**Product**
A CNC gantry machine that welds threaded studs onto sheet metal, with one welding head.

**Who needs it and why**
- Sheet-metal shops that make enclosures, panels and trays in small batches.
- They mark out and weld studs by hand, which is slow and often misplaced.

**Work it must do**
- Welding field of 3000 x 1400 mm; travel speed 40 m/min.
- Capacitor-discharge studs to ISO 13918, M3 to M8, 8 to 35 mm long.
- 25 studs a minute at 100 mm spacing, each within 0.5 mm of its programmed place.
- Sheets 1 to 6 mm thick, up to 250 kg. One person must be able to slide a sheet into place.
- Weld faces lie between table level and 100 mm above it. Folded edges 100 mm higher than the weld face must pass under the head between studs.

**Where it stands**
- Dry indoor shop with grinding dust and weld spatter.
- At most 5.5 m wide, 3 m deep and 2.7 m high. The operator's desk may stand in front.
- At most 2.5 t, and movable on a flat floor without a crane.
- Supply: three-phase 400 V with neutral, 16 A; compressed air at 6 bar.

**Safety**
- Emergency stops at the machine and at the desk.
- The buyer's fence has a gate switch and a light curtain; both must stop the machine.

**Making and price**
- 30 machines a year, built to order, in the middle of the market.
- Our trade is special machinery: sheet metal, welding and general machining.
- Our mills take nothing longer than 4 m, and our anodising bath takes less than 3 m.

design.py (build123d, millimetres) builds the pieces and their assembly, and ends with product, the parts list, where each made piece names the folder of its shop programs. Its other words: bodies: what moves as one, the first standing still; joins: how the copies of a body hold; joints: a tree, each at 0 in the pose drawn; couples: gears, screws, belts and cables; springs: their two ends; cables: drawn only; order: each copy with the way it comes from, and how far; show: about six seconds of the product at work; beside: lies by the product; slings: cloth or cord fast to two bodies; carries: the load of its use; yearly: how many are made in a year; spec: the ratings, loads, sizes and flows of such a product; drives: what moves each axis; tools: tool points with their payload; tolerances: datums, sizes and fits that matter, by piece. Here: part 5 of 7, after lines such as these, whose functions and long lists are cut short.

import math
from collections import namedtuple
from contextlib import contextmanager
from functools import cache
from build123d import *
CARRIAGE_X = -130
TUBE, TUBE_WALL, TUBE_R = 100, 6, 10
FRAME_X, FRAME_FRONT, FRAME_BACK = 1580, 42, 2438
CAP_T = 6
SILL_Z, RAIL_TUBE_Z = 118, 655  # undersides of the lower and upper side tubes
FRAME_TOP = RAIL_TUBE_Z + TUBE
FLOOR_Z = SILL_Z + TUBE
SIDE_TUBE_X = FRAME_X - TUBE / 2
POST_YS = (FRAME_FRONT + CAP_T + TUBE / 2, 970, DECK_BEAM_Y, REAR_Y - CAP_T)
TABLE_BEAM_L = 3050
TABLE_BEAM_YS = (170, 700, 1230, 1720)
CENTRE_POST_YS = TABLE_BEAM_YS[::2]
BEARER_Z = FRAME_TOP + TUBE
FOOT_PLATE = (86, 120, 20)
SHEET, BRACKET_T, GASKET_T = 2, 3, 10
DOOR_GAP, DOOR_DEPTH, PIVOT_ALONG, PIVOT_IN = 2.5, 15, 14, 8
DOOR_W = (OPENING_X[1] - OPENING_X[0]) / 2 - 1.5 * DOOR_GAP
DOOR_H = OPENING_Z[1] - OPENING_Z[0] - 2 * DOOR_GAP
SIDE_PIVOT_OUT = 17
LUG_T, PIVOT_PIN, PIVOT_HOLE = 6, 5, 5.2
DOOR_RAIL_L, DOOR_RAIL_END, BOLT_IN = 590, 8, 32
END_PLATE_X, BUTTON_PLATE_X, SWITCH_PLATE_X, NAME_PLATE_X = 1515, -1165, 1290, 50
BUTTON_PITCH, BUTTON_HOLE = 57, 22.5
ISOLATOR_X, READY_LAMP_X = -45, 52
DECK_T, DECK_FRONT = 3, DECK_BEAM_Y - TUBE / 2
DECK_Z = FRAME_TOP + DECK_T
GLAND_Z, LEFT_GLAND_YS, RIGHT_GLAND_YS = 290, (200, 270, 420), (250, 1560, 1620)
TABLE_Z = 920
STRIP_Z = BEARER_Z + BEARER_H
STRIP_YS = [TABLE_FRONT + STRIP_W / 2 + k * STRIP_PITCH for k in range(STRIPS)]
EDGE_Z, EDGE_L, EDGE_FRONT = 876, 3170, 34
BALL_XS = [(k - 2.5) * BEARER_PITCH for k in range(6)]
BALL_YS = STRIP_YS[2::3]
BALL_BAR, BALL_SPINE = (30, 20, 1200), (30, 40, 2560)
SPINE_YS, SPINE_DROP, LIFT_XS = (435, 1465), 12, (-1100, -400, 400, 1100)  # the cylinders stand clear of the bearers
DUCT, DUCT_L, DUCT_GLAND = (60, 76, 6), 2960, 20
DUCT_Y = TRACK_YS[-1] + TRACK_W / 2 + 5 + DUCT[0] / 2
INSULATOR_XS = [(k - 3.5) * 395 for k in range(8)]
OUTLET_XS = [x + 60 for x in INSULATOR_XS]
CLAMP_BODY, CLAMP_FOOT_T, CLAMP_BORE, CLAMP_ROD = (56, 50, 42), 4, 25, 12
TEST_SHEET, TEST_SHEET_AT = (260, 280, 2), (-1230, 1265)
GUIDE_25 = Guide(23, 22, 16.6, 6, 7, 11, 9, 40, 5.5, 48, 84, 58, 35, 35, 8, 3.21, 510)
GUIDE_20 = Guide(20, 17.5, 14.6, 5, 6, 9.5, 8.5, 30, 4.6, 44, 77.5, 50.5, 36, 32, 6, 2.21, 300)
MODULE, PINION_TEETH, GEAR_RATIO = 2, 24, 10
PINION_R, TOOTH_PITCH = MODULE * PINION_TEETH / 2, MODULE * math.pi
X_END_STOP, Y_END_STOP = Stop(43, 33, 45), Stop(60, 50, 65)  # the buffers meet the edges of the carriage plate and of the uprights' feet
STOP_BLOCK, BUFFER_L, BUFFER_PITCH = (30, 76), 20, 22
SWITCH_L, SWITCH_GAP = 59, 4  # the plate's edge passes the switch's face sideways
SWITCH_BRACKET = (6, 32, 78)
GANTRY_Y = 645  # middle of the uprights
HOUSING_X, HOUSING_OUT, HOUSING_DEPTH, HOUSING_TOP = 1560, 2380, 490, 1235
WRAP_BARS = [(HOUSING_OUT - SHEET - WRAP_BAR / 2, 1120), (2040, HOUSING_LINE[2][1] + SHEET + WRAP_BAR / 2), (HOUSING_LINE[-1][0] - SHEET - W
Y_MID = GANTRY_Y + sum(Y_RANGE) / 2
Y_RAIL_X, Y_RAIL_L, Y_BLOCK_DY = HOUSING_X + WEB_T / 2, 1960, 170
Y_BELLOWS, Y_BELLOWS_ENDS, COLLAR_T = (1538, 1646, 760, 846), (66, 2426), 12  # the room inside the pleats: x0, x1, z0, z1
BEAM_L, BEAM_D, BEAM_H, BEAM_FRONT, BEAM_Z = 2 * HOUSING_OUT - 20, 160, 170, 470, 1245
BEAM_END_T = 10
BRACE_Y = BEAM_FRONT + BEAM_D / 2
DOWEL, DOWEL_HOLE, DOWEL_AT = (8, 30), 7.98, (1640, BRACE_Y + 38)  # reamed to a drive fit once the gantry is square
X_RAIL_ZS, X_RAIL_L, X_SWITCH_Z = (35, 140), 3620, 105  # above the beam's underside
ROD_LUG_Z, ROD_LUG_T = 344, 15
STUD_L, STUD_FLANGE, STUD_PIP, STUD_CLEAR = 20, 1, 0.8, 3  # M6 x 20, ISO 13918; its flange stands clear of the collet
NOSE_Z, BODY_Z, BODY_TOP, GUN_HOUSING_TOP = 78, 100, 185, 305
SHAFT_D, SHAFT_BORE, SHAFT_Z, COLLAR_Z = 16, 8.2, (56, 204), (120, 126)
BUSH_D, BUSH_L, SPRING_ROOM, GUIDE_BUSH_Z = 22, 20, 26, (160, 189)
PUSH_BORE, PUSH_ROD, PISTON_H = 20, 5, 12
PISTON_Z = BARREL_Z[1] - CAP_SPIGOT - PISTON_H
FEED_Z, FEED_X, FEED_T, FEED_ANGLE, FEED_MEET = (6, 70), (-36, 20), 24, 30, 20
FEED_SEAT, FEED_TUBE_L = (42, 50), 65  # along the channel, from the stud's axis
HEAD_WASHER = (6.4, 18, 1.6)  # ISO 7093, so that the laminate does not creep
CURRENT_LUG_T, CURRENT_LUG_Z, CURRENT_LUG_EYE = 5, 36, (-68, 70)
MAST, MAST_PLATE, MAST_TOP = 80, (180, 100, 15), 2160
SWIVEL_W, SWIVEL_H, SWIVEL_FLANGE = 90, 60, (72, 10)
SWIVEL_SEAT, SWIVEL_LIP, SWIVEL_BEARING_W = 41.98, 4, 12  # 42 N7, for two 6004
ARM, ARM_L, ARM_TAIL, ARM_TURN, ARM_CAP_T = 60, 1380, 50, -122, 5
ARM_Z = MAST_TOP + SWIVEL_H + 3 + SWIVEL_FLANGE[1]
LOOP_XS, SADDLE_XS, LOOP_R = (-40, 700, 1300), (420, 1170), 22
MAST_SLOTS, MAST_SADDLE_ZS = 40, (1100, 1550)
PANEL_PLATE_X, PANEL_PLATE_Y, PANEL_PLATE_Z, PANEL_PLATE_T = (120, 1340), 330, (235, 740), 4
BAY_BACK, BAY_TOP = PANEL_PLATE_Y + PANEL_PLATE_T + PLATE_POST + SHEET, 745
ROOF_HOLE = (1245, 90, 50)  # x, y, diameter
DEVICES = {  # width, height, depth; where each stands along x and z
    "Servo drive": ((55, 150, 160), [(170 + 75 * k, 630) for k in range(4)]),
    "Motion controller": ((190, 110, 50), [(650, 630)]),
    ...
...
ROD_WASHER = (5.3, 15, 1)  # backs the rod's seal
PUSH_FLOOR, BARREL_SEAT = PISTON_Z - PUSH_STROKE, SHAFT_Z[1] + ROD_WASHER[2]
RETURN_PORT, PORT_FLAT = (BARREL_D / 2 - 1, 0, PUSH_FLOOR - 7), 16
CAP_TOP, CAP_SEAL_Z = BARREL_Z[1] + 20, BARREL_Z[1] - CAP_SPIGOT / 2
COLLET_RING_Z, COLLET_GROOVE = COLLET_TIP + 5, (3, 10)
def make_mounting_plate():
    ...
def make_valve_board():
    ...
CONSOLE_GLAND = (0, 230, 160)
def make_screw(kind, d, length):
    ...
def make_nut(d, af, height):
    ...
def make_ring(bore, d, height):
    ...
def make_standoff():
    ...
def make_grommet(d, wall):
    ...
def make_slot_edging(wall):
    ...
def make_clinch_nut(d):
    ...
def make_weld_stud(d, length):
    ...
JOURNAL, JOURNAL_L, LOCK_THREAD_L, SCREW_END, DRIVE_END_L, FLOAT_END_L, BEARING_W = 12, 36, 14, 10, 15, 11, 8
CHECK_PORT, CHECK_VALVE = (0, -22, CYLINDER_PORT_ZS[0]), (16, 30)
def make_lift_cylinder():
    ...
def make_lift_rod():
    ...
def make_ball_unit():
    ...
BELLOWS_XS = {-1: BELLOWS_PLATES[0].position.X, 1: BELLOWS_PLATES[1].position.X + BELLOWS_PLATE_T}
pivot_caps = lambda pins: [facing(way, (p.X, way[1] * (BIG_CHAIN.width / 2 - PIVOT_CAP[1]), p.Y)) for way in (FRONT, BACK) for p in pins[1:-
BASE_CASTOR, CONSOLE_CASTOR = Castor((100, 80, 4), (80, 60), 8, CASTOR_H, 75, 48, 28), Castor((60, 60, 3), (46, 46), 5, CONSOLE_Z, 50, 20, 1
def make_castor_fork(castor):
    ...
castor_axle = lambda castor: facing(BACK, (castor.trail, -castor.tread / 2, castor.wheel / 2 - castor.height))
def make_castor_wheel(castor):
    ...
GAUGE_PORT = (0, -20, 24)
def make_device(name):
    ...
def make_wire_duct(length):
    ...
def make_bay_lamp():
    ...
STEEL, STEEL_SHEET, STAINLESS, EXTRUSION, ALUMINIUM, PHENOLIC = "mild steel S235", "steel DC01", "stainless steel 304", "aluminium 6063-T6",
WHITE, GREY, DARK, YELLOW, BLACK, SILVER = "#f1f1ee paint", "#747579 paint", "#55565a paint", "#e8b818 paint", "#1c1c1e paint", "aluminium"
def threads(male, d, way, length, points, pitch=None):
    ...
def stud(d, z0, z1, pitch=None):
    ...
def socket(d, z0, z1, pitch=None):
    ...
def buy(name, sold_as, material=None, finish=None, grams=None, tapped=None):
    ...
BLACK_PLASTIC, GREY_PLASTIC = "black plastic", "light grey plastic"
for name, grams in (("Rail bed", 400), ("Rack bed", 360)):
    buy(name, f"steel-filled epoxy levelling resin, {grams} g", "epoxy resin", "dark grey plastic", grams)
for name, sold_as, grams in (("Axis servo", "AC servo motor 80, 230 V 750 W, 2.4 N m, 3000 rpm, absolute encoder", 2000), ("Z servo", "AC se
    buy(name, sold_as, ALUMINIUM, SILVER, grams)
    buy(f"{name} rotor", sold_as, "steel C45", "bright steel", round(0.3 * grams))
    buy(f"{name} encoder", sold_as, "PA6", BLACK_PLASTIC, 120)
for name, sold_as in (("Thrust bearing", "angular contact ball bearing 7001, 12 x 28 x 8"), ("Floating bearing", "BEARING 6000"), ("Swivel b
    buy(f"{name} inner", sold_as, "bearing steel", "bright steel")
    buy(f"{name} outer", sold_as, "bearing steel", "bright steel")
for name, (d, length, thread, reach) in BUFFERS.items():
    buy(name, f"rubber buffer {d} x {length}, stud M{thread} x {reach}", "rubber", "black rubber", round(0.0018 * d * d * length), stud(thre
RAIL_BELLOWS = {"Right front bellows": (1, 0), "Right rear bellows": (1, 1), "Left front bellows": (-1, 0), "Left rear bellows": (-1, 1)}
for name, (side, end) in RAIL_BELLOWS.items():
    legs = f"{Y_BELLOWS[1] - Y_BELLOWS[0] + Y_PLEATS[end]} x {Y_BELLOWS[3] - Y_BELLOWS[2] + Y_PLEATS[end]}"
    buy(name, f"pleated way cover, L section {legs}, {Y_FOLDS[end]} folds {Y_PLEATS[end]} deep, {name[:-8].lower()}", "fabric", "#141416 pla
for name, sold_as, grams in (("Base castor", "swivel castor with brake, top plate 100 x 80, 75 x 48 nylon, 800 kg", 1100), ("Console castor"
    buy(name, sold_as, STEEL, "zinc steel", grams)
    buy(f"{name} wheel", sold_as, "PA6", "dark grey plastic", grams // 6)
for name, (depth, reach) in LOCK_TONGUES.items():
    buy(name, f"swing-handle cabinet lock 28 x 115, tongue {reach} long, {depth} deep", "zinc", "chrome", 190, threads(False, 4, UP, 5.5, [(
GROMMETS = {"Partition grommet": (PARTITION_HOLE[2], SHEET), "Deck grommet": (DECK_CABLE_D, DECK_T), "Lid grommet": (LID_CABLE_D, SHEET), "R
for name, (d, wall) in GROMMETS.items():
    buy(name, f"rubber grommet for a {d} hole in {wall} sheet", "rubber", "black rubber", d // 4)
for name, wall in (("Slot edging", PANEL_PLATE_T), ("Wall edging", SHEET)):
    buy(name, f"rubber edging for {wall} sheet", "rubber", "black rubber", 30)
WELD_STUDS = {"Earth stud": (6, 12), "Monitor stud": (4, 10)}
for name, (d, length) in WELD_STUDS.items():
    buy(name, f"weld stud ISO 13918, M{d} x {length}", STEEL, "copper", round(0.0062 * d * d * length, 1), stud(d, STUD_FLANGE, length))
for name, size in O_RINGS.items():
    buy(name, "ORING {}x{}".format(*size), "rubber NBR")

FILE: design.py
buy("Collet ring", "garter O-ring 7.5 x 3, stretched on", "rubber FKM", "black rubber", 0.4)
buy("Air fitting", "push-in pneumatic fitting M5, 6 mm tube, straight, 10 bar", "brass C360", "nickel", 11, stud(5, -4, 0))
buy("Nose bush", f"sintered bronze bush {SHAFT_D} x {BUSH_D} x {BUSH_L}", "sintered bronze", "bronze", 25)
buy("Clamp bush", "sintered bronze bush {} x {} x {}".format(CLAMP_ROD, *CLAMP_BUSH), "sintered bronze", "bronze", 5)
buy("Rod washer", "large washer {} x {} x {}".format(*ROD_WASHER), STAINLESS, "stainless steel", 1)
buy("Hose union", "straight union 12, bore 8, compression end and push-in end, 10 bar", "PA6", BLACK_PLASTIC, 14)
buy("Bulkhead union", "bulkhead union 12, M18 x 1.5, bore 8, compression end and push-in end", "brass C360", "nickel", 75, stud(BULKHEAD_D, -12, 0, 1.5))
buy("Bulkhead nut", "lock nut M18 x 1.5", "brass C360", "nickel", 10, socket(BULKHEAD_D, 0, 5, 1.5))
buy("Ring sensor", "inductive ring sensor for 12 tube, 24 V, with clamp", "PA6", BLACK_PLASTIC, 25)
buy("Mist nozzle", "air-operated spray valve M8: a pulse of air lifts its needle and atomises the dose", "brass C360", "nickel", 70, stud(8, -12, 0))
buy("Cable eye", "crimp cable lug 25 mm2, M6", "copper", "tin", 14)
buy("Nozzle nut", "ISO4035 M8")
buy("Regulator", "air regulator 40, 0.5 to 8 bar", "zinc", BLACK, 210, threads(False, 4, UP, 7, [(x, 0, 0) for x in row(2, 22)]) + threads(False, 10, BACK, 8, [GAUGE_PORT], 1))
buy("Gauge", "air gauge 40, rear thread M10 x 1, 10 bar", STAINLESS, "chrome", 50, stud(10, -6, 0, 1))
buy("Cable saddle", "festoon cable carrier with eye 20", "PA6", BLACK_PLASTIC, 25)
buy("Head washer", "large washer {} x {} x {}".format(*HEAD_WASHER), STEEL, "zinc steel", 3)
buy("Swivel washer", "large washer 8.4 x 26 x 3", STEEL, "zinc steel", 11)
BUTTONS = {"Stop button": ("latching mushroom stop button, 22 hole, 2 NC", "red plastic"), "White button": ("lit push button 22 mm, 24 V, white, 1 NO", "white plastic"),
           "Green button": ("lit push button 22 mm, 24 V, green, 1 NO", "#18a878 plastic")}
for name, (sold_as, finish) in BUTTONS.items():
    buy(name, sold_as, "PA6", finish, 26, stud(22, -13, 0, 1.5))
    buy(f"{name} contacts", sold_as, "PA6", BLACK_PLASTIC, 30, socket(22, -13, -SHEET, 1.5))
buy("Isolator", "main isolator switch, 4 poles, 400 V 25 A", "PA6", "#f0c419 plastic", 190)
buy("Isolator knob", "main isolator switch, 4 poles, 400 V 25 A", "PA6", "#c81e28 plastic", 35)
buy("Welder", "capacitor-discharge stud welding unit, 99 mF 220 V, studs M3 to M8, with stop input and bleed resistor", STEEL_SHEET, "#efd23c paint", 21000)
buy("Charger", "capacitor charger 230 V 1500 W", STEEL_SHEET, "#c9cacc paint", 8000)
buy("Stud feeder", "vibrating bowl stud feeder with escapement, 230 V 120 W, 6 bar", STEEL_SHEET, WHITE, 38000)
buy("Mist tank", "pressure tank 2 l for wetting agent, with filler cap, 6 bar", STAINLESS, "stainless steel", 2600)
for name, sold_as, finish, grams in (
        ("Servo drive", "servo drive 230 V 750 W, 5 A, 15 A peak, quick stop and safe torque off", "dark grey plastic", 1300), ("Motion controller", "motion controller, 4 axes, 24 inputs, 24 V 10 W", "dark grey plastic", 700),
        ("Breaker row", "row of circuit breakers, 12 poles, 400 V, 16 A and 6 A", "white plastic", 1400), ("Mains filter", "three-phase mains filter 400 V 20 A", "nickel", 1500),
        ("Contactor", "contactor 400 V 25 A, coil 24 V", GREY_PLASTIC, 550), ("Safety relay", "safety relay 24 V, two-channel stop and guard inputs, four instant and three delayed contacts", "#e8c21c plastic", 550),
        ("Power supply", "enclosed power supply 24 V 10 A", SILVER, 900), ("Valve island", "valve island, six 5/2 valves 24 V 2 W, with filter and regulator", "#3868b0 plastic", 1300),
        ("Dump valve", "soft-start and dump valve 3/2, 24 V 2 W, lockable, with pressure switch", "#c81e28 plastic", 600)):
    buy(name, sold_as, "PC-ABS V0", finish, grams)
for name, (x, z, length) in zip(("Lower wire duct", "Upper wire duct"), WIRE_DUCTS):
    buy(name, f"slotted wiring duct 40 x 50 with lid, {length} long", "PVC", "#8d9096 plastic", length // 3)
buy("Standoff", f"hexagon standoff M3 x {STANDOFF}, male and female", "brass C360", "brass", 2, stud(3, -6, 0) + socket(3, STANDOFF - 6, STANDOFF))
buy("Bay lamp", "cabinet lamp 24 V 3 W", "PC", "white plastic", 40)
buy("Terminal strip", "terminal strip, 12 ways, 400 V 16 A", "PA6", GREY_PLASTIC, 70)
buy("Computer", "industrial computer 230 V 120 W", STEEL_SHEET, BLACK, 5500)
buy("Monitor", "open-frame monitor 21.5 inch, 12 V 25 W", "glass", "#101010 plastic", 3600)
buy("Keyboard", "USB keyboard", "ABS", BLACK_PLASTIC, 550)
buy("Mouse", "wireless mouse", "ABS", BLACK_PLASTIC, 85)
buy("Slide channel", f"ball-bearing drawer slide 35 x {DRAWER_L}, 20 kg", STEEL_SHEET, "zinc steel", 190)
buy("Slide runner", f"ball-bearing drawer slide 35 x {DRAWER_L}, 20 kg", STEEL_SHEET, "zinc steel", 130, threads(False, 4, UP, 6, [(x, 0, 0) for x in RUNNER_XS]))
buy("Pedal", "foot switch with guard, momentary, 10 A 250 V", "aluminium A380", WHITE, 900)
for name, finish, grams in (("Handwheel", BLACK_PLASTIC, 330), ("Handwheel dial", SILVER, 90), ("Handwheel stop", "red plastic", 15)):
    buy(name, "pendant handwheel with magnet and stop button, 100 pulses, 24 V", "ABS", finish, grams)

# ================================================================ copies, joins and the order of assembly
PLACES, BODIES, JOINS, ORDER = {}, {"frame": []}, [], []
LINKS, BENCHES = ["frame"], [ORDER]
SCREW_NAMES = {"cap": ("Cap screw", "ISO4762"), "button": ("Button screw", "ISO7380"), "sunk": ("Countersunk screw", "ISO10642"), "set": ("Set screw", "ISO4026")}
HOME = Location()


@contextmanager
def link(body):
    """What is fitted inside moves with this body."""
    LINKS.append(body)
    yield
    LINKS.pop()


@contextmanager
def aside(group, way=UP, travel=100, **how):
    """What is fitted inside is built on a bench, and then goes in as one."""
    BENCHES.append([])
    yield
    steps = BENCHES.pop()
    BENCHES[-1].append({"group": group, "steps": steps})
    put([f"@{group}"], way, travel, **how)


def copies(name, places, body=None):
    known = PLACES.setdefault(name, [])
    names = [f"{name}-{len(known) + k + 1}" for k in range(len(places))]
    known += places
    BODIES.setdefault(body or LINKS[-1], []).extend(names)
    return names


def put(names, way=UP, travel=60, **how):
    BENCHES[-1].append({"put": names, **(how or {"from": [round(v, 6) for v in way], "travel": travel})})
    return names


def fit(name, places, way=UP, travel=60, body=None, **how):
    return put(copies(name, places, body), way, travel, **how)


def fit_along(name, places, travel=60, sense=1, approach=None):
    """Each copy comes in along its own z; under an overhang it is first brought there by the moves that `approach` gives."""
    ways, names = {}, []
    for place in places:
        ways.setdefault((tuple(round(sense * v, 6) + 0 for v in place.z_axis.direction), approach and tuple(approach(place.position))), []).append(place)
    for (way, moves), group in ways.items():
        names += fit(name, group, path=[[(travel + 10) * v for v in way], *map(list, moves)]) if moves else fit(name, group, way, travel)
    return names


def some(pattern, start, end=None):
    return pattern._replace(places=pattern.places[start:end])


def screw(*patterns, at=HOME, approach=None, sunk_in=0):
    """Screws on whatever moves get threadlocker, which is not listed."""
    for pattern in patterns:
        title, standard = SCREW_NAMES[pattern.kind]
        size = f"M{pattern.d}x{pattern.length}"
        buy(f"{title} {size}", f"{standard} {size}", finish="blackened steel" if pattern.kind != "sunk" else "zinc steel")
        fit_along(f"{title} {size}", [at * place for place in pattern.places], pattern.length + sunk_in + 1, approach=approach)


def join(how, names, hosts):
    """Each copy to each host."""
    JOINS.extend([a, b, how] for a in names for b in hosts)
    return names


def join_pairs(how, names, hosts):
    """The copies in equal runs, each run to its own host."""
    JOINS.extend([a, hosts[k * len(hosts) // len(names)], how] for k, a in enumerate(names))
    return names


def toward(frame, way):
    return tuple((frame * Pos(*way)).position - frame.position)


def point(frame, x=0, y=0, z=0):
    return [round(v, 3) for v in (frame * Pos(x, y, z)).position]


def fit_sheet(name, at, grip, *patterns, **how):
    """A sheet with clinch nuts pressed into its far side, `grip` under the heads of the screws."""
    with aside(f"{name.lower()} {len(PLACES.get(name, [])) + 1}", **how):
        sheet = fit(name, [at])
        for pattern in patterns:
            buy(f"Clinch nut M{pattern.d}", f"CLINCH M{pattern.d}")
            join("press", fit_along(f"Clinch nut M{pattern.d}", [place * Pos(0, 0, -grip) * Rot(180, 0, 0) for place in pattern.places], 5), sheet)
    return sheet


def weld_earth_stud(at, host):
    join("weld", fit_along("Earth stud", [at], 14), host)


def fit_earth_eye(at, approach=None):
    fit_along("Earth eye", [at * Pos(0, 0, STUD_FLANGE)], 14, approach=approach)
    fit_along("Earth nut", [at * Pos(0, 0, STUD_FLANGE + EYE_T)], 14, approach=approach)


def fit_bond(pattern):
    fit_along("Earth eye", [at * Pos(0, 0, -EYE_T) for at in pattern.places], 5)
    screw(pattern)


def fit_buttons(buttons, approach=None):
    for name, place in buttons:
        fit_along(name, [place], 20)
        fit_along(f"{name} contacts", [place], 20, -1, approach)


def fit_glands(places, approach=None):
    fit_along("Main gland", places, 20)
    fit_along("Gland nut", [at * Pos(0, 0, -SHEET - 7) for at in places], 12, -1, approach)


def weld_lugs(name, lug, panel):
    door = DOORS[name]
    return join("weld", fit(lug, [door.frame * Pos(0, 0, z) for z in (-LUG_T, door.height + 0.5)], toward(door.frame, FRONT if lug == "Outer lug" else BACK), 30), panel)


def hang_door(name, lugs, approach=None):
    """The door, with all that it carries, goes between its lugs, and a pin is driven through each."""
    door = DOORS[name]
    at, outside = door_place(door), toward(door.frame, FRONT)
    with link(name.lower()), aside(name.lower(), outside, 60):
        pan = fit(name, [at])
        if not door.lock:
            join("weld", fit("Shoot bolt", [at * Pos(door.hand * (DOOR_W - PIVOT_ALONG - BOLT_IN), SHEET - PIVOT_IN, 0)], toward(at, BACK), 30), pan)
        if name in BAY_DOORS:
            weld_earth_stud(door_earth(door), pan)
            fit_earth_eye(door_earth(door))
        if door.width == DOOR_W:
            join("glue", fit("Door gasket", [at * Pos(door.hand * (DOOR_W / 2 - PIVOT_ALONG), SHEET - PIVOT_IN, DOOR_H / 2)], toward(at, BACK), 30), pan)
        for fitting, place, pattern in ((door.lock, lock_place, LOCK_SCREWS), (door.grille and "Filter fan", grille_place, GRILLE_SCREWS)):
            if fitting:
                fit(fitting, [at * place(door)], toward(at, FRONT), 60)
                screw(pattern, at=at * place(door))
    for lug, z, sense in zip(lugs, (0, door.height + 0.5), (-1, 1)):
        join("press", fit_along("Pivot pin", [door.frame * Pos(0, 0, z - LUG_T)], 14, sense, approach), [lug])


def fit_castors(name, castor, places, pattern):
    put(copies(name, places) + copies(f"{name} wheel", [at * castor_axle(castor) for at in places]), DOWN, 20)
    screw(pattern)


def fit_stop_blocks(name, stop, places, pattern):
    for k, at in enumerate(places, 1):
        with aside(f"{name} {k}", toward(at, UP), 70):
            fit(name, [at])
            fit_along("Buffer", [at * facing(RIGHT, (0, y, stop.buffer)) for y in row(2, BUFFER_PITCH)], 25)
    screw(pattern)


def fit_drive(name, at, rack, **how):
    """Motor plate, gearbox, pinion and servo; the pinion is turned to meet its rack."""
    rolled = math.degrees((rack.inverse() * at).position.X / PINION_R)
    meshed = at * Rot(0, 0, -math.remainder(rolled, 360 / PINION_TEETH))
    motor = at * Pos(0, 0, GEARBOX_TOP)
    with aside(f"{name} drive", **how):
        fit("Motor plate", [at])
        output, hub = copies("Gearbox output", [meshed], f"{name} pinion"), copies("Gearbox input", [at], f"{name} rotor")
        put(copies("Gearbox housing", [at]) + output + hub, UP, 80)
        screw(GEARBOX_SCREWS, at=at)
        with link(f"{name} pinion"):
            fit("Pinion", [meshed], DOWN, 45)
            screw(PINION_SCREWS, at=meshed)
        put(copies("Axis servo", [motor]) + copies("Axis servo encoder", [motor]) + copies("Axis servo rotor", [motor], f"{name} rotor"), UP, 45)
        screw(SERVO_SCREWS, at=at)


def fit_bearing(name, place, turning, way):
    inner, outer = copies(f"{name} inner", [place], turning), copies(f"{name} outer", [place])
    put(inner + outer, way, 70)
    return inner, outer


# ---------------------------------------------------------------- 1. the frame is welded
sills = fit("Side sill", SILLS)
cross_tubes = join("weld", fit("Cross tube", [Pos(0, y, SILL_Z + TUBE / 2) for y in CENTRE_POST_YS], UP, 110), sills)
rear_sill = join("weld", fit("Rear sill", [REAR_SILL], UP, 110), sills)
posts = join_pairs("weld", fit("Post", [Pos(x, y, (FLOOR_Z + RAIL_TUBE_Z) / 2) for x in (SIDE_TUBE_X, -SIDE_TUBE_X) for y in POST_YS]), sills)
centre_posts = join_pairs("weld", fit("Centre post", [Pos(0, y, (FLOOR_Z + FRAME_TOP) / 2) for y in CENTRE_POST_YS]), cross_tubes)
side_rails = fit("Side rail", SIDE_RAILS)
join_pairs("weld", posts, side_rails)
join("weld", fit("Rear rail", [REAR_RAIL], UP, 110) + fit("Deck beam", [DECK_BEAM], UP, 110), side_rails)
for y, way in ((FRAME_FRONT + CAP_T / 2, FRONT), (FRAME_BACK - CAP_T / 2, BACK)):
    join_pairs("weld", fit("Tube cap", [at for z in (SILL_Z, RAIL_TUBE_Z) for at in both_sides(SIDE_TUBE_X, y, z + TUBE / 2)], way, 20), sills + side_rails)
partition = join("weld", fit_sheet("Partition", PARTITION, 2 * SHEET, BAY_LAMP_SCREWS, way=LEFT, travel=20), posts[:2])
floors = [copy for k, at in enumerate(FLOORS) for copy in join("weld", fit_sheet("Floor", at, 2 * SHEET, some(PANEL_FOOT_SCREWS, 2 * k, 2 * k + 2), way=FRONT, travel=1300), cross_tubes)]
table_beams = join("weld", fit("Table beam", [Pos(0, y, FRAME_TOP + TUBE / 2) for y in TABLE_BEAM_YS]), side_rails)
join_pairs("weld", centre_posts, table_beams[::2])
hangers = fit("Cylinder hanger", HANGERS, DOWN, 20)
for k, hanger in enumerate(hangers):
    join("weld", [hanger], table_beams[2 * (k % 2):][:2])
bay_wall = join("weld", fit("Bay wall", [HOME], FRONT, 400), floors[1:] + partition + centre_posts[:1])
plate_posts = join("weld", fit("Plate post", PLATE_POSTS, FRONT, 400), floors[1:] + bay_wall)
door_post = join("weld", fit_sheet("Door post", HOME, 2 * SHEET, STILE_SCREWS, way=FRONT, travel=160), centre_posts[:1] + floors)
bay_roof = join("weld", fit("Bay roof", [HOME], FRONT, 400), bay_wall + partition + door_post + plate_posts + hangers[4::2])
weld_earth_stud(MAIN_EARTH, floors[1:])
bearers = fit("Bearer", BEARERS[::2]) + fit("Strip bearer", BEARERS[1::2]) + fit("Right bearer", EDGE_BEARERS[:1]) + fit("Left bearer", EDGE_BEARERS[1:])
join("weld", bearers, table_beams)
join("weld", fit("Front bar", [FRONT_BAR_AT], FRONT), bearers)
join("weld", fit("Rear duct", [DUCT_AT]), bearers[:5])
join_pairs("weld", fit("Rail pad", PADS), side_rails)
collars = join_pairs("weld", fit("Bellows collar", [both_sides(Y_RAIL_X, y, FRAME_TOP)[side] for side in (0, 1) for y in Y_BELLOWS_ENDS]), side_rails)
join_pairs("weld", fit("Tray arm", Y_TRAY_ARMS, RIGHT), posts[2:4])
join_pairs("weld", fit("Castor plate", CASTOR_PLATES, DOWN, 20), (cross_tubes[:1] + rear_sill) * 2)
foot_plates = join_pairs("weld", fit("Foot plate", FOOT_PLATES, DOWN, 40), sills * 2)
join_pairs("weld", join_pairs("weld", fit("Foot gusset", [at * Pos(0, y, FOOT_PLATE[2]) for at in FOOT_PLATES for y in row(2, 100)]), foot_plates), sills * 2)
fit_castors("Base castor", BASE_CASTOR, CASTOR_PLATES, CASTOR_SCREWS)

# ---------------------------------------------------------------- 2. lift cylinders, electrics and Y limit switches
put(copies("Lift cylinder", LIFT_CYLINDERS) + copies("Lift rod", LIFT_CYLINDERS, "ball lift"), UP, 150)
screw(LIFT_FOOT_SCREWS, approach=lambda p: [(0, 0, -200), (0, 2300, 0)])
fit_earth_eye(MAIN_EARTH)
join("snap", fit("Wall edging", [Pos(CABLE_SLOT[0], BAY_BACK - SHEET, CABLE_SLOT[1]) * ON_FRONT], FRONT, 400), bay_wall)
join("snap", fit("Roof grommet", [Pos(*ROOF_HOLE[:2], BAY_TOP + SHEET)], UP, 20), bay_roof)
mounting_plate = fit("Mounting plate", [PANEL_PLATE], FRONT, 400)
join("snap", fit("Slot edging", [on_panel(*CABLE_SLOT[:2])], FRONT, 400), mounting_plate)
screw(PANEL_PLATE_SCREWS)
for name, (size, spots) in DEVICES.items():
    fit(name, [on_panel(*spot) for spot in spots], FRONT, 400)
for name, (x, z, length) in zip(("Lower wire duct", "Upper wire duct"), WIRE_DUCTS):
    fit(name, [on_panel(x, z)], FRONT, 400)

fit("Standoff", [BOARD_PLACE * Pos(x, y, -STANDOFF) for x, y, _ in corners(*BOARD_HOLES)], FRONT, 20)
fit("Valve board", [BOARD_PLACE], FRONT, 400)
fit("Bay lamp", [BAY_LAMP], LEFT, 30)
screw(DEVICE_SCREWS, WIRE_DUCT_SCREWS, BOARD_SCREWS, BAY_LAMP_SCREWS)
join("snap", fit("Partition grommet", [facing(LEFT, (FRAME_X - TUBE - SHEET, *PARTITION_HOLE[:2]))], LEFT, 20), partition)
from_inside = lambda p: [(-math.copysign(80, p.X), 0, 0), (0, 0, 200)]
for k, at in enumerate(Y_SWITCH_BRACKETS, 1):
    with aside(f"Y limit switch {k}", path=[list(move) for move in from_inside(at.position)]):
        fit("Switch bracket", [at])
        fit_along("Limit switch", [at * Y_SWITCH], 20, -1)
        fit_along("Switch nut", [at * Y_SWITCH * Pos(0, 0, -Y_SWITCH.position.X - SWITCH_BRACKET[0] - 6)], 50, -1)
screw(SWITCH_BRACKET_SCREWS, approach=from_inside)

# ---------------------------------------------------------------- 3. ball lift and table
with link("ball lift"):
    fit("Lift spine", SPINES, RIGHT, 2950)
    screw(LIFT_ROD_SCREWS)
    fit("Lift spacer", [Pos(x, y, BEARER_Z - SPINE_DROP) for x in BALL_XS for y in SPINE_YS])
    fit("Ball bar", BALL_BARS)
    screw(BALL_BAR_SCREWS)
    fit("Ball unit", [Pos(x, y, BEARER_Z + BALL_BAR[1]) for x in BALL_XS for y in BALL_YS])
fit("Table strip", [at for at, y in zip(STRIPS_AT, STRIP_YS) if y not in BALL_YS])
fit("Ball strip", [at for at, y in zip(STRIPS_AT, STRIP_YS) if y in BALL_YS])
fit("Dovetail track", TRACKS)
screw(STRIP_SCREWS, TRACK_SCREWS)
fit("Track nut", [at * Pos(CLAMP_NUT_X, 0, 0) for at in CLAMPS] + STOPS, RIGHT, TABLE_BEAM_L)
fit("Side trim", TRIMS)
screw(TRIM_SCREWS)
fit("Round stop", STOPS)
screw(repeated(STOP_SCREWS, STOPS))
fit("Insulator", [Pos(x, DUCT_Y, STRIP_Z + DUCT[1]) for x in INSULATOR_XS])
fit("Earth bar", [EARTH_BAR_AT])
screw(EARTH_BAR_SCREWS)
DUCT_GLANDS = [DUCT_AT * facing(FRONT, (x, -DUCT[0] / 2, 12)) for x in OUTLET_XS]
fit_along("Duct gland", DUCT_GLANDS + [DUCT_AT * facing(BACK, (DECK_CABLE_HOLES[2][0], DUCT[0] / 2, 0))], 20)
for k, at in enumerate(CLAMPS, 1):
    with aside(f"clamp {k}"):
        body = fit("Clamp body", [at])
        fit("Clamp rod seal", [at * Pos(0, 0, CLAMP_SEAL_Z + CLAMP_SEAL_ROOM / 2)], DOWN, 45)
        join("press", fit("Clamp bush", [at * Pos(0, 0, CLAMP_GALLERY)], DOWN, 45), body)
        with link(f"clamp {k}"), aside(f"clamp piston {k}", DOWN, 65):
            fit("Clamp piston", [at])
            fit("Clamp piston seal", [at * Pos(0, 0, CLAMP_RING_Z)], DOWN, 10)
        fit("Clamp foot seal", [at * Pos(0, 0, CLAMP_FOOT_T + FOOT_SEAL_ROOM[1] / 2)], DOWN, 10)
        fit("Clamp foot", [at], DOWN, 20)
        screw(CLAMP_FOOT_SCREWS, at=at)
        fit_along("Air fitting", [at * facing(BACK, port) for port in CLAMP_PORTS], 10)
    screw(CLAMP_NUT_SCREWS, at=at)
    with link(f"clamp {k}"):
        fit("Clamp jaw", [at])
        screw(JAW_SCREWS, CLAMP_EARTH_SCREWS, at=at)
join("rests", fit("Test sheet", [Pos(*TEST_SHEET_AT, TABLE_Z)]), ["Table strip-7", "Table strip-8"])

# ---------------------------------------------------------------- 4. Y guides, uprights and beam
fit("Y rail", Y_RAILS)
fit("Y rack", Y_RACKS)
screw(Y_RAIL_SCREWS, Y_RACK_SCREWS)
with link("gantry"):
    for places in (Y_BLOCKS[1::2], Y_BLOCKS[::2]):
        fit("Y block", places, path=[[0, Y_MID - Y_RAIL_L / 2 - GUIDE_25.length - places[0].position.Y, 0], [0, 0, 60]])
fit_stop_blocks("Y stop block", Y_END_STOP, Y_STOPS, Y_STOP_SCREWS)
past_brace = lambda p: [(0, -280 if p.Y < BRACE_Y else 400, 0)]
with link("gantry"):
    dowelled = []
    for k, (side, at, brace) in enumerate(zip(("right", "left"), UPRIGHTS, BRACES)):
        with aside(f"{side} upright"):
            foot = fit("Upright foot", [at])
            web = join("weld", fit("Upright web", [at]), foot)
            rib = join("weld", fit("Upright brace", [brace]), foot + web)
            frame = join("weld", fit("Head frame", [HEAD_FRAMES[k]]), web + rib)
            for name, places in zip(("Inner beam seat", "Outer beam seat"), BEAM_SEATS_AT):  # foot and seats are milled after welding
                join("weld", fit(name, [places[k]]), frame)
            dowelled += frame
    screw(Y_BLOCK_SCREWS, approach=past_brace)
    for name, at, rack, out in zip(("right Y", "left Y"), DRIVES, Y_RACKS, (RIGHT, LEFT)):
        fit_drive(name, at, rack, path=[[0, 0, 85], [300 * out[0], 0, 0]])
    screw(some(MOTOR_PLATE_SCREWS, 0, 8))
    fit_bond(BRACE_BONDS)
    lids = fit("Housing lid", LIDS)
    join_pairs("snap", fit("Lid grommet", [Pos(side * (HOUSING_X + LID_CABLE_HOLE[0]), GANTRY_Y + LID_CABLE_HOLE[1], HOUSING_TOP + SHEET) for side in (1, -1)]), lids)
    screw(LID_SCREWS)
    with aside("beam"):
        beam = fit("Beam", [BEAM])
        join("glue", fit("Rail bed", X_RAILS, in_place="poured") + fit("Rack bed", [X_RACK], in_place="poured"), beam)
    screw(BEAM_SCREWS, approach=past_brace)
    join_pairs("press", fit_along("Dowel", DOWELS, DOWEL[1], approach=past_brace), dowelled[::-1])
    housing_sheets = []
    for k in (0, 1):
        housing_sheets += fit("Housing sheet", [HOUSING_SHEETS[k]], FRONT)
        housing_sheets += fit("Housing sheet", HOUSING_SHEETS[3:], BACK) if k else fit_sheet("Housing chain sheet", HOUSING_SHEETS[2], BRACKET_T + SHEET, Y_CHAIN_BRACKET_SCREWS, way=BACK)
    screw(*HOUSING_SCREWS)
    for side, way, at in zip(("right", "left"), (RIGHT, LEFT), UPRIGHTS):
        with aside(f"{side} hatch", way, 800):
            wrap = fit("Housing wrap", [at])
            join("weld", fit("Wrap bar", [Pos(way[0] * x, GANTRY_Y, z) for x, z in WRAP_BARS], FRONT, HOUSING_DEPTH), wrap)
    screw(*WRAP_SCREWS)
    fit("X rail", X_RAILS, FRONT)
    fit("X rack", [X_RACK])
    screw(X_RAIL_SCREWS, X_RACK_SCREWS)
    fit("X block", X_BLOCKS, RIGHT, X_RAIL_L / 2 + 330, "carriage")
    fit_stop_blocks("X stop block", X_END_STOP, X_STOPS, X_STOP_SCREWS)
    fit_along("Limit switch", X_SWITCHES, 40)
    fit_along("Switch nut", [at * Pos(0, 0, SWITCH_GAP - GUIDE_20.total) for at in X_SWITCHES], 30)
    fit_bond(BEAM_BOND)
    beam_ends = fit("Beam end", [BEAM * Pos(x, 0, 0) for x in (-BEAM_L / 2 - BEAM_END_T, BEAM_L / 2)])
    fit_sheet("X chain tray", X_TRAYS[0], ANCHOR_T + SHEET, X_ANCHOR_SCREWS, way=BACK)
    fit("X chain tray", X_TRAYS[1:], BACK)
    fit("X chain anchor", [X_ANCHOR])
    fit("Y chain bracket", [Y_CHAIN_BRACKET], BACK)
    screw(BEAM_END_SCREWS, TRAY_SCREWS, X_ANCHOR_SCREWS, Y_CHAIN_BRACKET_SCREWS)

# ---------------------------------------------------------------- 5. carriage and Z drive
with link("carriage"):
    fit("Carriage plate", [CARRIAGE], FRONT)
    screw(X_BLOCK_SCREWS)
    with aside("shelf", UP, 300):
        fit("Motor shelf", [SHELF])
        fit("Shelf gusset", GUSSETS)
        screw(GUSSET_FOOT_SCREWS)
    screw(SHELF_SCREWS, GUSSET_FRONT_SCREWS)
    fit_drive("X", DRIVES[2], X_RACK, way=UP, travel=100)
    screw(some(MOTOR_PLATE_SCREWS, 8))
    bellows_plates = fit("Left bellows plate", BELLOWS_PLATES[:1], LEFT, 30) + fit("Right bellows plate", BELLOWS_PLATES[1:], RIGHT, 30)
    fit("Drive skirt", [SHELF], FRONT)
    fit("X chain bracket", [X_CHAIN_BRACKET])
    fit("Z rail", Z_RAILS, FRONT)
    fit("Z switch", Z_SWITCHES, FRONT)
    screw(*BELLOWS_PLATE_SCREWS, SKIRT_SCREWS, X_CHAIN_BRACKET_SCREWS, Z_RAIL_SCREWS, Z_SWITCH_SCREWS)
    fit_bond(CARRIAGE_BOND)
    fit("Z block", Z_BLOCKS, UP, 330, "z slide")
    with aside("z screw", FRONT, 80):
        put(copies("Ball screw", [SCREW_AT], "z screw") + copies("Ball nut", [NUT_AT], "z slide"))
        with link("z slide"):
            fit("Nut housing", [NUT_AT], UP, 130)
            screw(NUT_SCREWS)
            for name, studs in zip(("Upper Z buffer", "Lower Z buffer"), Z_BUFFER_STUDS):
                fit_along(name, studs.places, 12)
        fit("Fixed bearing block", [SCREW_AT], UP, 70)
        for z in (0, BEARING_W):
            fit_bearing("Thrust bearing", SCREW_AT * Pos(0, 0, z), "z screw", UP)
        fit("Bearing cap", [SCREW_AT])
        screw(BEARING_CAP_SCREWS)
        fit("Bearing spacer", [SCREW_AT * Pos(0, 0, 2 * BEARING_W)], body="z screw")
        fit("Bearing lock nut", [SCREW_AT * Pos(0, 0, JOURNAL_L - LOCK_THREAD_L)], body="z screw")
        inner, outer = fit_bearing("Floating bearing", SCREW_FOOT * Pos(0, 0, -BEARING_W), "z screw", DOWN)
        join("snap", fit("Circlip", [SCREW_FOOT * Pos(0, 0, -BEARING_W - 1)], DOWN, 10, "z screw"), ["Ball screw-1"])
        join("press", inner, ["Ball screw-1"])
        join("press", outer, fit("Floating bearing block", [SCREW_FOOT], DOWN, 30))  # a push fit, which lets the ring slide as the screw warms
        fit("Coupling", [SCREW_AT], body="z screw")
    screw(TOP_BLOCK_SCREWS, LOWER_BLOCK_SCREWS)
    fit("Z motor plate", [Z_MOTOR_PLATE])
    put(copies("Z servo", [Z_MOTOR]) + copies("Z servo encoder", [Z_MOTOR]) + copies("Z servo rotor", [Z_MOTOR], "z screw"))
    screw(Z_MOTOR_PLATE_SCREWS, Z_MOTOR_SCREWS)
    with link("z screw"):
        screw(*COUPLING_SCREWS, at=SCREW_AT)

# ---------------------------------------------------------------- 6. Z slide, air slide and head
with link("z slide"):
    fit("Z spacer", Z_SPACERS, FRONT)
    with aside("z plate", FRONT, 250):
        fit("Z plate", [Z_PLATE_AT])
        fit("Cylinder bracket", [CYLINDER_AT], FRONT)
        screw(CYLINDER_BRACKET_SCREWS)
    screw(Z_BLOCK_SCREWS, NUT_HOUSING_SCREWS)
    fit("Air slide rail", [AIR_RAIL], FRONT)
    screw(AIR_RAIL_SCREWS)
    fit("Air slide block", AIR_BLOCKS, UP, 240, "head")
    put(copies("Air cylinder", [CYLINDER_AT]) + copies("Air cylinder rod", [CYLINDER_AT], "head"), UP, 70)
    fit("Cylinder nut", [CYLINDER_AT * Pos(0, 0, -20)], DOWN, 45)
    fit_along("Check valve", [CYLINDER_AT * facing(FRONT, CHECK_PORT)], 10)
    fit_bond(Z_BOND)
    with aside("regulator", FRONT, 100):
        fit("Regulator bracket", [REGULATOR])
        fit("Regulator", [REGULATOR])
        fit_along("Gauge", [REGULATOR * facing(FRONT, GAUGE_PORT)], 10)
        screw(REGULATOR_SCREWS)
    fit("Z chain anchor", HEAD_ANCHORS[:2], FRONT)
    screw(REGULATOR_BRACKET_SCREWS, some(HEAD_ANCHOR_SCREWS, 0, 4))
with link("head"):
    fit("Head plate", [HEAD_PLATE_AT], FRONT)
    screw(AIR_BLOCK_SCREWS)
    fit("Rod lock nut", [ROD_LUG * Pos(0, 0, ROD_LUG_T)], DOWN, 25)
    fit("Rod lug", [ROD_LUG], DOWN, 25)
    fit("Air chain anchor", HEAD_ANCHORS[2:], FRONT)
    screw(ROD_LUG_SCREWS, some(HEAD_ANCHOR_SCREWS, 4))
    fit_bond(HEAD_BOND)
    with aside("head", FRONT, 200):
        gun_body = fit("Gun body", [HEAD])
        join("press", fit("Nose bush", [HEAD * Pos(0, 0, NOSE_Z)], DOWN, 30), gun_body)
        fit("Gun shaft", [HEAD], UP, 170, "plunger")
        screw(KEY_SCREWS, at=HEAD)
        fit("Gun spring", [HEAD * Pos(0, 0, COLLAR_Z[1])], UP, 70)
        join("press", fit("Guide bush", [HEAD], UP, 40), gun_body)
        fit("Gun housing", [HEAD], UP, 30)
        fit("Head bracket", [HEAD], BACK, 20)
        fit("Head insulator", [HEAD], BACK, 20)
        fit_along("Head washer", [HEAD * at for at in HEAD_WASHERS], 20)
        screw(HEAD_SCREWS, at=HEAD)
        fit("Insulator backing", [HEAD], BACK, 20)
        with link("plunger"):
            with aside("gun cylinder", UP, 130):
                fit("Gun cylinder", [HEAD])
                fit("Push rod seal", [HEAD * Pos(0, 0, BARREL_SEAT + 1)], DOWN, 20)
                fit("Rod washer", [HEAD * Pos(0, 0, SHAFT_Z[1])], DOWN, 20)
            screw(*BARREL_SCREWS, at=HEAD, sunk_in=20)
            with link("loading piston"), aside("loading piston", UP, 270):
                fit("Loading piston", [HEAD])
                fit("Push rod", [HEAD], DOWN, 20)
                fit("Gun seal", [HEAD * Pos(0, 0, PISTON_Z + PISTON_H / 2)], UP, 20)
            with aside("gun cap", UP, 20):
                fit("Gun cap", [HEAD])
                fit("Gun seal", [HEAD * Pos(0, 0, CAP_SEAL_Z)], DOWN, 20)
            screw(HEAD_CAP_SCREWS, at=HEAD)
            fit_along("Air fitting", [HEAD * Pos(0, 0, CAP_TOP), HEAD * facing(RIGHT, RETURN_PORT)], 25)
            with aside("feed block", DOWN, 20):
                feed_block, feed_tube = fit("Feed block", [HEAD]), fit_along("Feed tube", [HEAD * FEED_AXIS * Pos(0, 0, FEED_SEAT[0])], 20)
                join("solder", feed_block, feed_tube)
                join("crimp", fit_along("Hose union", [FEED_UNION], 25), feed_tube)  # a compression end's ferrule bites into the tube
                fit("Current lug", [HEAD], FRONT, 20)
                fit("Cable eye", [EYE], FRONT, 10)
                screw(CURRENT_LUG_SCREWS, WELD_CABLE_SCREWS, at=HEAD)
                fit_along("Current lug nut", [HEAD * facing(BACK, (CURRENT_LUG_EYE[0], -FEED_T / 2, CURRENT_LUG_EYE[1]))], 12)
            screw(FEED_SET_SCREWS, at=HEAD)
            fit("Collet", [HEAD], DOWN, 20)
            fit("Union nut", [HEAD], DOWN, 45)
            fit("Collet ring", [HEAD * Pos(0, 0, COLLET_RING_Z)], DOWN, 20)
        fit("Nozzle bracket", [HEAD], RIGHT, 20)
        screw(NOZZLE_BRACKET_SCREWS, at=HEAD)
        fit_along("Mist nozzle", [HEAD * NOZZLE], 55)
        fit_along("Nozzle nut", [HEAD * NOZZLE * Pos(0, 0, -SHEET - 4)], 50, -1)
    screw(HEAD_INSULATOR_SCREWS, at=HEAD, approach=lambda p: [(-300 if p.X < CARRIAGE_X else 300, 0, 0)])
    with aside("stud pipe", FRONT, 150):
        fit("Pipe bracket", [BULKHEAD])
        bulkhead = fit("Bulkhead union", [BULKHEAD], UP, 40)
        fit("Bulkhead nut", [BULKHEAD * Pos(0, 0, -BRACKET_T - 5)], DOWN, 30)
        pipe = join("crimp", fit("Stud pipe", [BULKHEAD * Pos(0, 0, BULKHEAD_SEAT)], UP, 25), bulkhead)
        join("clamp", fit("Ring sensor", [RING_SENSOR], UP, 70), pipe)
        join("crimp", fit("Hose union", [PIPE_UNION], UP, 25), pipe)
    screw(PIPE_BRACKET_SCREWS)

# ---------------------------------------------------------------- 7. skin of the base
for side, way, glands in (("Left", LEFT, LEFT_GLAND_YS), ("Right", RIGHT, RIGHT_GLAND_YS)):
    with aside(f"{side.lower()} side", way, 300):
        skin = fit(f"{side} skin", [Pos(way[0] * FRAME_X, 0, 0)])
        for name, lugs in [(name, weld_lugs(name, "Outer lug", skin)) for name in ("Short side door", "Tall side door") if side == "Left"]:
            door = DOORS[name]
            join("glue", fit("Door bumper", [door.frame * facing(BACK, (door.hand * (door.width - PIVOT_ALONG - 1), SIDE_PIVOT_OUT, door.height / 2))], LEFT, 20), skin)
            hang_door(name, lugs)
        fit_glands([facing(way, (way[0] * (FRAME_X + SHEET), y, GLAND_Z)) for y in glands])
fit("Rear panel", REAR_PANELS, BACK)
deck = fit_sheet("Deck", DECK, BRACKET_T + DECK_T, STAND_SCREWS, FEEDER_SCREWS, MIST_TANK_SCREWS, path=[[0, 0, 6], [0, 700, 0]])
join("snap", fit("Deck grommet", [Pos(x, y, DECK_Z) for x, y in DECK_CABLE_HOLES]), deck)
screw(SIDE_SKIN_SCREWS, REAR_PANEL_SCREWS, DECK_SCREWS)
with aside("band", FRONT, 100):
    band = fit_sheet("Band", BAND, 2 * SHEET, END_PLATE_SCREWS, BUTTON_PLATE_SCREWS)
    weld_earth_stud(BAND_EARTH, band)
    fit_earth_eye(BAND_EARTH)
    fit("End plate", END_PLATES[:1], FRONT, 20)
    fit("Rating plate", END_PLATES[1:], FRONT, 20)
    fit("Button plate", [BUTTON_PLATE], FRONT, 20)
    fit_sheet("Switch plate", SWITCH_PLATE, 4 + SHEET, ISOLATOR_SCREWS, way=FRONT, travel=20)
    join("glue", fit("Name plate", [BAND * Pos(NAME_PLATE_X, 0, 0)], FRONT, 20), band)
    put(copies("Isolator", [ISOLATOR]) + copies("Isolator knob", [ISOLATOR]), FRONT, 70)
    screw(END_PLATE_SCREWS, BUTTON_PLATE_SCREWS, ISOLATOR_SCREWS)
    fit_buttons([*zip(BUTTONS, [BUTTON_PLATE * Pos(x, -SHEET, 0) * ON_FRONT for x in row(3, BUTTON_PITCH)]), ("Green button", SWITCH_PLATE * Pos(READY_LAMP_X, -SHEET, 0) * ON_FRONT)])
fit("Front edge", [Pos(0, EDGE_FRONT, STRIP_Z)], FRONT)
screw(EDGE_SCREWS)
for side, names, stile in (("Left", ("Plain door", "Lock and fan door"), STILES[1]), ("Right", BAY_DOORS, STILES[0])):
    with aside(f"{side.lower()} front", FRONT, 100):
        panel = fit(f"{side} front panel", [HOME])
        join("weld", fit("Stile angle", [stile], BACK, 20), panel)
        for name in names:
            middle = DOORS[name].frame * Pos(DOORS[name].hand * (DOOR_W - PIVOT_ALONG - DOOR_RAIL_END - DOOR_RAIL_L / 2), -PIVOT_IN, DOOR_H / 2)
            join("weld", fit("Door rail", [middle * Rot(0, turn, 0) * Pos(0, 0, -DOOR_H / 2 - DOOR_GAP - 4) for turn in (0, 180)], BACK, 20), panel)
        for name, lugs in [(name, weld_lugs(name, "Inner lug", panel)) for name in names]:
            hang_door(name, lugs)
screw(PANEL_END_SCREWS, PANEL_FOOT_SCREWS)
through_bay_door, through_base = [(850, 0, 0), (0, -700, 0)], [(-300, 0, 0), (0, 1400, 0)]
screw(STILE_SCREWS, approach=lambda p: [(math.copysign(60, p.X), 0, 0), (0, 0, round(480 - p.Z)), *(through_bay_door if p.X > 0 else [*through_base, (0, 0, -420), (0, 1200, 0)])])

# ---------------------------------------------------------------- 8. welder, feeder and mast
fit_sheet("Welder stand", STAND, 2 * BRACKET_T, WELDER_SCREWS, CHARGER_SCREWS)
screw(STAND_SCREWS)
fit("Welder", [WELDER_AT])
fit("Charger", [CHARGER_AT])
fit("Stud feeder", [FEEDER_PLACE])
fit("Mist tank", [MIST_TANK_PLACE])
screw(WELDER_SCREWS, CHARGER_SCREWS, FEEDER_SCREWS, MIST_TANK_SCREWS)
with aside("mast"):
    fit("Mast", [MAST_AT])
    fit("Mast plate", [MAST_AT], DOWN, 20)
    screw(MAST_FOOT_SCREWS)
    fit("Slot nut", [at * Pos(0, y, 0) for at in MAST_SADDLES for y in row(2, MAST_SLOTS)], UP, MAST_TOP - MAST_SADDLE_ZS[0] + 20)
    fit("Cable saddle", MAST_SADDLES, LEFT, 20)
    screw(MAST_SADDLE_SCREWS)
    fit_bond(MAST_BOND)
screw(MAST_PLATE_SCREWS)
fit("Arm stop", [SWIVEL])
with aside("swivel"):
    swivel = fit("Swivel block", [SWIVEL])
    lower = fit_bearing("Swivel bearing", SWIVEL * Pos(0, 0, SWIVEL_LIP), "mast arm", UP)
    fit("Swivel spacer", [SWIVEL * Pos(0, 0, SWIVEL_LIP + SWIVEL_BEARING_W)])
    upper = fit_bearing("Swivel bearing", SWIVEL * Pos(0, 0, SWIVEL_H - SWIVEL_BEARING_W), "mast arm", UP)
    join("press", lower[1] + upper[1], swivel)
    with link("mast arm"):
        join("press", fit("Swivel pin", [ARM_AT * Pos(0, 0, MAST_TOP - ARM_Z)], UP, 70), lower[0] + upper[0])
        fit("Swivel washer", [SWIVEL * Pos(0, 0, SWIVEL_LIP - 3)], DOWN, 15)
        screw(SWIVEL_END_SCREWS)
screw(SWIVEL_SCREWS)
with link("mast arm"):
    arm = fit("Mast arm", [ARM_AT])
    fit("Arm cap", [ARM_AT * Pos(ARM_L - ARM_TAIL, 0, 0)], toward(ARM_AT, RIGHT), 20)
    fit("Cable saddle", SADDLES, DOWN, 20)
    screw(ARM_SCREWS, ARM_CAP_SCREWS)
    screw(SADDLE_SCREWS, approach=lambda p: [(0, 0, -80), (-2600, 0, 0)])
    join("glue", fit("Tube loop", [ARM_AT * Pos(x, 0, ARM - 15) for x in LOOP_XS], UP, 20), arm)

# ---------------------------------------------------------------- 9. chains, cover and bellows
fit_sheet("Y chain tray", Y_TRAY, ANCHOR_T + SHEET, Y_ANCHOR_SCREWS)
fit("Y chain anchor", [Y_ANCHOR])
screw(Y_TRAY_SCREWS, Y_ANCHOR_SCREWS)
with link("gantry"):
    put(copies("Y chain", [Y_CHAIN]) + copies("Y chain cap", [Y_CHAIN * at for at in pivot_caps(Y_PINS)]), UP, 400)
    screw(Y_CHAIN_SCREWS)
    for (name, (side, end)), sheet, collar in zip(RAIL_BELLOWS.items(), housing_sheets, collars):
        way_in = {"path": [[0, 10, 0], [0, 0, 100]]} if end else {"way": (side, 0, 0), "travel": 40}  # the rear ones come from above, past the Y chain's bracket
        join("glue", fit(name, [Pos(0, HOUSING_FRONT + end * HOUSING_DEPTH, 0)], **way_in), [sheet, collar])
with link("carriage"):
    put(copies("X chain", [X_CHAIN]) + copies("X chain cap", [X_CHAIN * at for at in pivot_caps(X_PINS)]), UP, 400)
    fit("Z chain", HEAD_CHAINS[:2], UP, 150)
    fit("Air chain", HEAD_CHAINS[2:], UP, 260)
    fit_sheet("Right cover wing", CARRIAGE, 2 * SHEET, some(HOOD_SCREWS, 0, 2), way=RIGHT, travel=150)
    fit_sheet("Left cover wing", CARRIAGE, 2 * SHEET, some(HOOD_SCREWS, 2), way=LEFT, travel=200)
    screw(WING_SCREWS)
    with aside("hood", FRONT, 160):
        weld_earth_stud(HOOD_EARTH, fit("Cover hood", [CARRIAGE]))
        fit_earth_eye(HOOD_EARTH)
    screw(X_CHAIN_SCREWS, HEAD_CHAIN_SCREWS, HOOD_SCREWS)
    for name, side, plate, end in zip(("Left beam bellows", "Right beam bellows"), (-1, 1), bellows_plates, beam_ends):
        join("glue", fit(name, [Pos(BELLOWS_XS[side], 0, 0)], path=[[0, 0, 40], [40 * side, 0, 0]]), [plate, end])

# ---------------------------------------------------------------- 10. console and pedal
OPERATOR, CONSOLE_RIGHT = toward(CONSOLE, RIGHT), toward(CONSOLE, BACK)
HANDWHEEL = CONSOLE * Pos(230, CONSOLE_W / 2 + 38, 1150) * Rot(0, 90, 0) * ALONG_Y
through_door = lambda p: [(0, 0, round(500 - p.Z)), toward(CONSOLE, (700, 0, 0))]
past_drawer_front = lambda p: [toward(CONSOLE, (-DRAWER_OUT / 2 - round((DRAWER.inverse() * Pos(p)).position.X), 0, 0)), (0, 0, 150)]
with aside("console"):
    floor = fit("Console floor", [CONSOLE])
    weld_earth_stud(CONSOLE_EARTH, floor)
    sides = join("weld", fit("Console side", [CONSOLE * Pos(0, y, 0) for y in row(2, CONSOLE_W - SHEET)]), floor)
    join_pairs("weld", fit_along("Slide bar", [at * Pos(0, 0, SLIDE_T) for at in CHANNELS], 20, -1), sides[::-1])
    shelf = join("weld", fit("Mouse shelf", [MOUSE_SHELF], CONSOLE_RIGHT, 20), sides[1:])
    with aside("console front", OPERATOR, 250):
        front = join("weld", fit("Console front", [CONSOLE]), sides + floor)
        door = DOORS["Console door"]
        keeper = Pos(door.width - PIVOT_ALONG + DOOR_GAP + 4, -PIVOT_IN, lock_place(door).position.Z + 26) * Rot(0, -90, 0)  # the lock's tongue turns behind this one
        join("weld", fit("Console door stop", [door.frame * at for at in (Pos(door.width - 70, -PIVOT_IN, -DOOR_GAP - 4), keeper)], toward(CONSOLE, LEFT), 20), front)
        lugs = weld_lugs("Console door", "Console lug", front)
    with aside("console desk", UP, 500):
        desk = join("weld", fit("Console desk", [CONSOLE]), sides)
        join("weld", fit_along("Monitor stud", SCREEN_STUDS, 12), desk)
    join("weld", fit("Console back", [CONSOLE], toward(CONSOLE, LEFT), 40), sides + floor + desk)
    fit_castors("Console castor", CONSOLE_CASTOR, CONSOLE_CASTORS, CONSOLE_CASTOR_SCREWS)
    fit_earth_eye(CONSOLE_EARTH, through_door)
    fit_glands([CONSOLE * facing(LEFT, CONSOLE_GLAND)], through_door)
    fit("Computer", [PC_PLACE], path=[list(move) for move in through_door(PC_PLACE.position)])
    fit("Terminal strip", [STRIP_PLACE], path=[list(move) for move in through_door(STRIP_PLACE.position)])
    screw(PC_SCREWS, TERMINAL_SCREWS, approach=through_door)
    fit_along("Monitor", [SCREEN_PLACE], 10, -1, through_door)
    fit_along("Monitor nut", [at * Pos(0, 0, 4) for at in SCREEN_STUDS], 40, approach=through_door)
    kinds = ("White button", "Stop button", "White button", "Green button", "White button")
    fit_buttons([(name, CONSOLE * SCREEN_PLANE.location * Pos(CONSOLE_BUTTON_X, y)) for name, y in zip(kinds, CONSOLE_BUTTON_YS)], through_door)
    put(copies("Slide runner", SLIDES, "drawer") + copies("Slide channel", CHANNELS), OPERATOR, 400)
    screw(CHANNEL_SCREWS, approach=lambda p: [toward(CONSOLE, (400, 0, 0))], sunk_in=SLIDE_T)
    hang_door("Console door", lugs, lambda p: [toward(CONSOLE, (-50, 0, 0)), (0, 0, round(DRAWER_Z + 20 - p.Z - math.copysign(24, p.Z - 500))), toward(CONSOLE, (700, 0, 0))])
    with link("drawer"):
        with aside("drawer", OPERATOR, 400):
            tray = fit("Drawer tray", [DRAWER])
            grip = join("weld", fit("Drawer front", [DRAWER], OPERATOR, 20), tray)
            join("weld", fit("Drawer end", [DRAWER * Pos(0, y, 0) for y in row(2, CONSOLE_W - SHEET)]), grip)
            join("rests", fit("Keyboard", [DRAWER * Pos(-100, 0, SHEET)]), tray)
        screw(RUNNER_SCREWS, approach=past_drawer_front)
    join("rests", fit("Mouse", [MOUSE_SHELF * Pos(-10, 90, 0)]), shelf)
    pendant = join("magnet", copies("Handwheel", [HANDWHEEL]), sides[1:])
    put(pendant + copies("Handwheel dial", [HANDWHEEL * Pos(0, 10, 0)]) + copies("Handwheel stop", [HANDWHEEL * Pos(0, -52, 0)]), CONSOLE_RIGHT, 20)
PEDAL = Pos(*PEDAL_AT, 0) * Rot(0, 0, PEDAL_TURN)
fit("Pedal", [PEDAL])

if __name__ == "__main__":
    assembly = Compound(children=[
        *[at * make_side_sill() for at in PLACES["Side sill"]],  # Side sill
        *[at * make_cross_tube() for at in PLACES["Cross tube"]],  # Cross tube
        *[at * make_rear_sill() for at in PLACES["Rear sill"]],  # Rear sill
        *[at * make_post() for at in PLACES["Post"]],  # Post
        *[at * make_centre_post() for at in PLACES["Centre post"]],  # Centre post
        *[at * make_side_rail() for at in PLACES["Side rail"]],  # Side rail
        *[at * make_rear_rail() for at in PLACES["Rear rail"]],  # Rear rail
        *[at * make_deck_beam() for at in PLACES["Deck beam"]],  # Deck beam
        *[at * make_tube_cap() for at in PLACES["Tube cap"]],  # Tube cap
        *[at * make_floor() for at in PLACES["Floor"]],  # Floor
        *[at * make_clinch_nut(4) for at in PLACES["Clinch nut M4"]],  # Clinch nut M4
        *[at * make_weld_stud(*WELD_STUDS["Earth stud"]) for at in PLACES["Earth stud"]],  # Earth stud
        *[at * make_partition() for at in PLACES["Partition"]],  # Partition
        *[at * make_table_beam() for at in PLACES["Table beam"]],  # Table beam
        *[at * make_cylinder_hanger() for at in PLACES["Cylinder hanger"]],  # Cylinder hanger
        *[at * make_bay_wall() for at in PLACES["Bay wall"]],  # Bay wall
        *[at * make_door_post() for at in PLACES["Door post"]],  # Door post
        *[at * make_bay_roof() for at in PLACES["Bay roof"]],  # Bay roof
        *[at * make_plate_post() for at in PLACES["Plate post"]],  # Plate post
        *[at * make_bearer() for at in PLACES["Bearer"]],  # Bearer
        *[at * make_strip_bearer() for at in PLACES["Strip bearer"]],  # Strip bearer
        *[at * make_right_bearer() for at in PLACES["Right bearer"]],  # Right bearer
        *[at * make_left_bearer() for at in PLACES["Left bearer"]],  # Left bearer
        *[at * make_front_bar() for at in PLACES["Front bar"]],  # Front bar
        *[at * make_rear_duct() for at in PLACES["Rear duct"]],  # Rear duct
        *[at * make_rail_pad() for at in PLACES["Rail pad"]],  # Rail pad
        *[at * make_bellows_collar() for at in PLACES["Bellows collar"]],  # Bellows collar
        *[at * make_tray_arm() for at in PLACES["Tray arm"]],  # Tray arm
        *[at * make_castor_plate() for at in PLACES["Castor plate"]],  # Castor plate
        *[at * make_foot_plate() for at in PLACES["Foot plate"]],  # Foot plate
        *[at * make_foot_gusset() for at in PLACES["Foot gusset"]],  # Foot gusset
        *[at * make_castor_fork(BASE_CASTOR) for at in PLACES["Base castor"]],  # Base castor
        *[at * make_castor_wheel(BASE_CASTOR) for at in PLACES["Base castor wheel"]],  # Base castor wheel
        *[at * make_screw("cap", 8, 12) for at in PLACES["Cap screw M8x12"]],  # Cap screw M8x12
        *[at * make_lift_cylinder() for at in PLACES["Lift cylinder"]],  # Lift cylinder
        *[at * make_lift_rod() for at in PLACES["Lift rod"]],  # Lift rod
        *[at * make_screw("cap", 6, 16) for at in PLACES["Cap screw M6x16"]],  # Cap screw M6x16
        *[at * make_ring(6.4, 12, 1) for at in PLACES["Earth eye"]],  # Earth eye
        *[at * make_nut(6, 10, 5.2) for at in PLACES["Earth nut"]],  # Earth nut

        *[at * make_mounting_plate() for at in PLACES["Mounting plate"]],  # Mounting plate
        *[at * make_slot_edging(PANEL_PLATE_T) for at in PLACES["Slot edging"]],  # Slot edging
        *[at * make_slot_edging(SHEET) for at in PLACES["Wall edging"]],  # Wall edging
        *[at * make_grommet(*GROMMETS["Roof grommet"]) for at in PLACES["Roof grommet"]],  # Roof grommet
        *[at * make_screw("cap", 5, 10) for at in PLACES["Cap screw M5x10"]],  # Cap screw M5x10
        *[at * make_device("Servo drive") for at in PLACES["Servo drive"]],  # Servo drive
        *[at * make_device("Motion controller") for at in PLACES["Motion controller"]],  # Motion controller
        *[at * make_device("Breaker row") for at in PLACES["Breaker row"]],  # Breaker row
        *[at * make_device("Mains filter") for at in PLACES["Mains filter"]],  # Mains filter
        *[at * make_device("Contactor") for at in PLACES["Contactor"]],  # Contactor
        *[at * make_device("Safety relay") for at in PLACES["Safety relay"]],  # Safety relay
        *[at * make_device("Power supply") for at in PLACES["Power supply"]],  # Power supply
        *[at * make_device("Valve island") for at in PLACES["Valve island"]],  # Valve island
        *[at * make_device("Dump valve") for at in PLACES["Dump valve"]],  # Dump valve
        *[at * make_wire_duct(WIRE_DUCTS[0][2]) for at in PLACES["Lower wire duct"]],  # Lower wire duct
        *[at * make_wire_duct(WIRE_DUCTS[1][2]) for at in PLACES["Upper wire duct"]],  # Upper wire duct
        *[at * make_standoff() for at in PLACES["Standoff"]],  # Standoff
        *[at * make_valve_board() for at in PLACES["Valve board"]],  # Valve board
        *[at * make_bay_lamp() for at in PLACES["Bay lamp"]],  # Bay lamp
        *[at * make_screw("cap", 4, 8) for at in PLACES["Cap screw M4x8"]],  # Cap screw M4x8
        *[at * make_screw("button", 3, 6) for at in PLACES["Button screw M3x6"]],  # Button screw M3x6
        *[at * make_grommet(*GROMMETS["Partition grommet"]) for at in PLACES["Partition grommet"]],  # Partition grommet
        *[at * make_lift_spine() for at in PLACES["Lift spine"]],  # Lift spine
        *[at * make_screw("cap", 8, 50) for at in PLACES["Cap screw M8x50"]],  # Cap screw M8x50
        *[at * make_ring(8.4, 18, SPINE_DROP) for at in PLACES["Lift spacer"]],  # Lift spacer
        *[at * make_ball_bar() for at in PLACES["Ball bar"]],  # Ball bar
        *[at * make_ball_unit() for at in PLACES["Ball unit"]],  # Ball unit
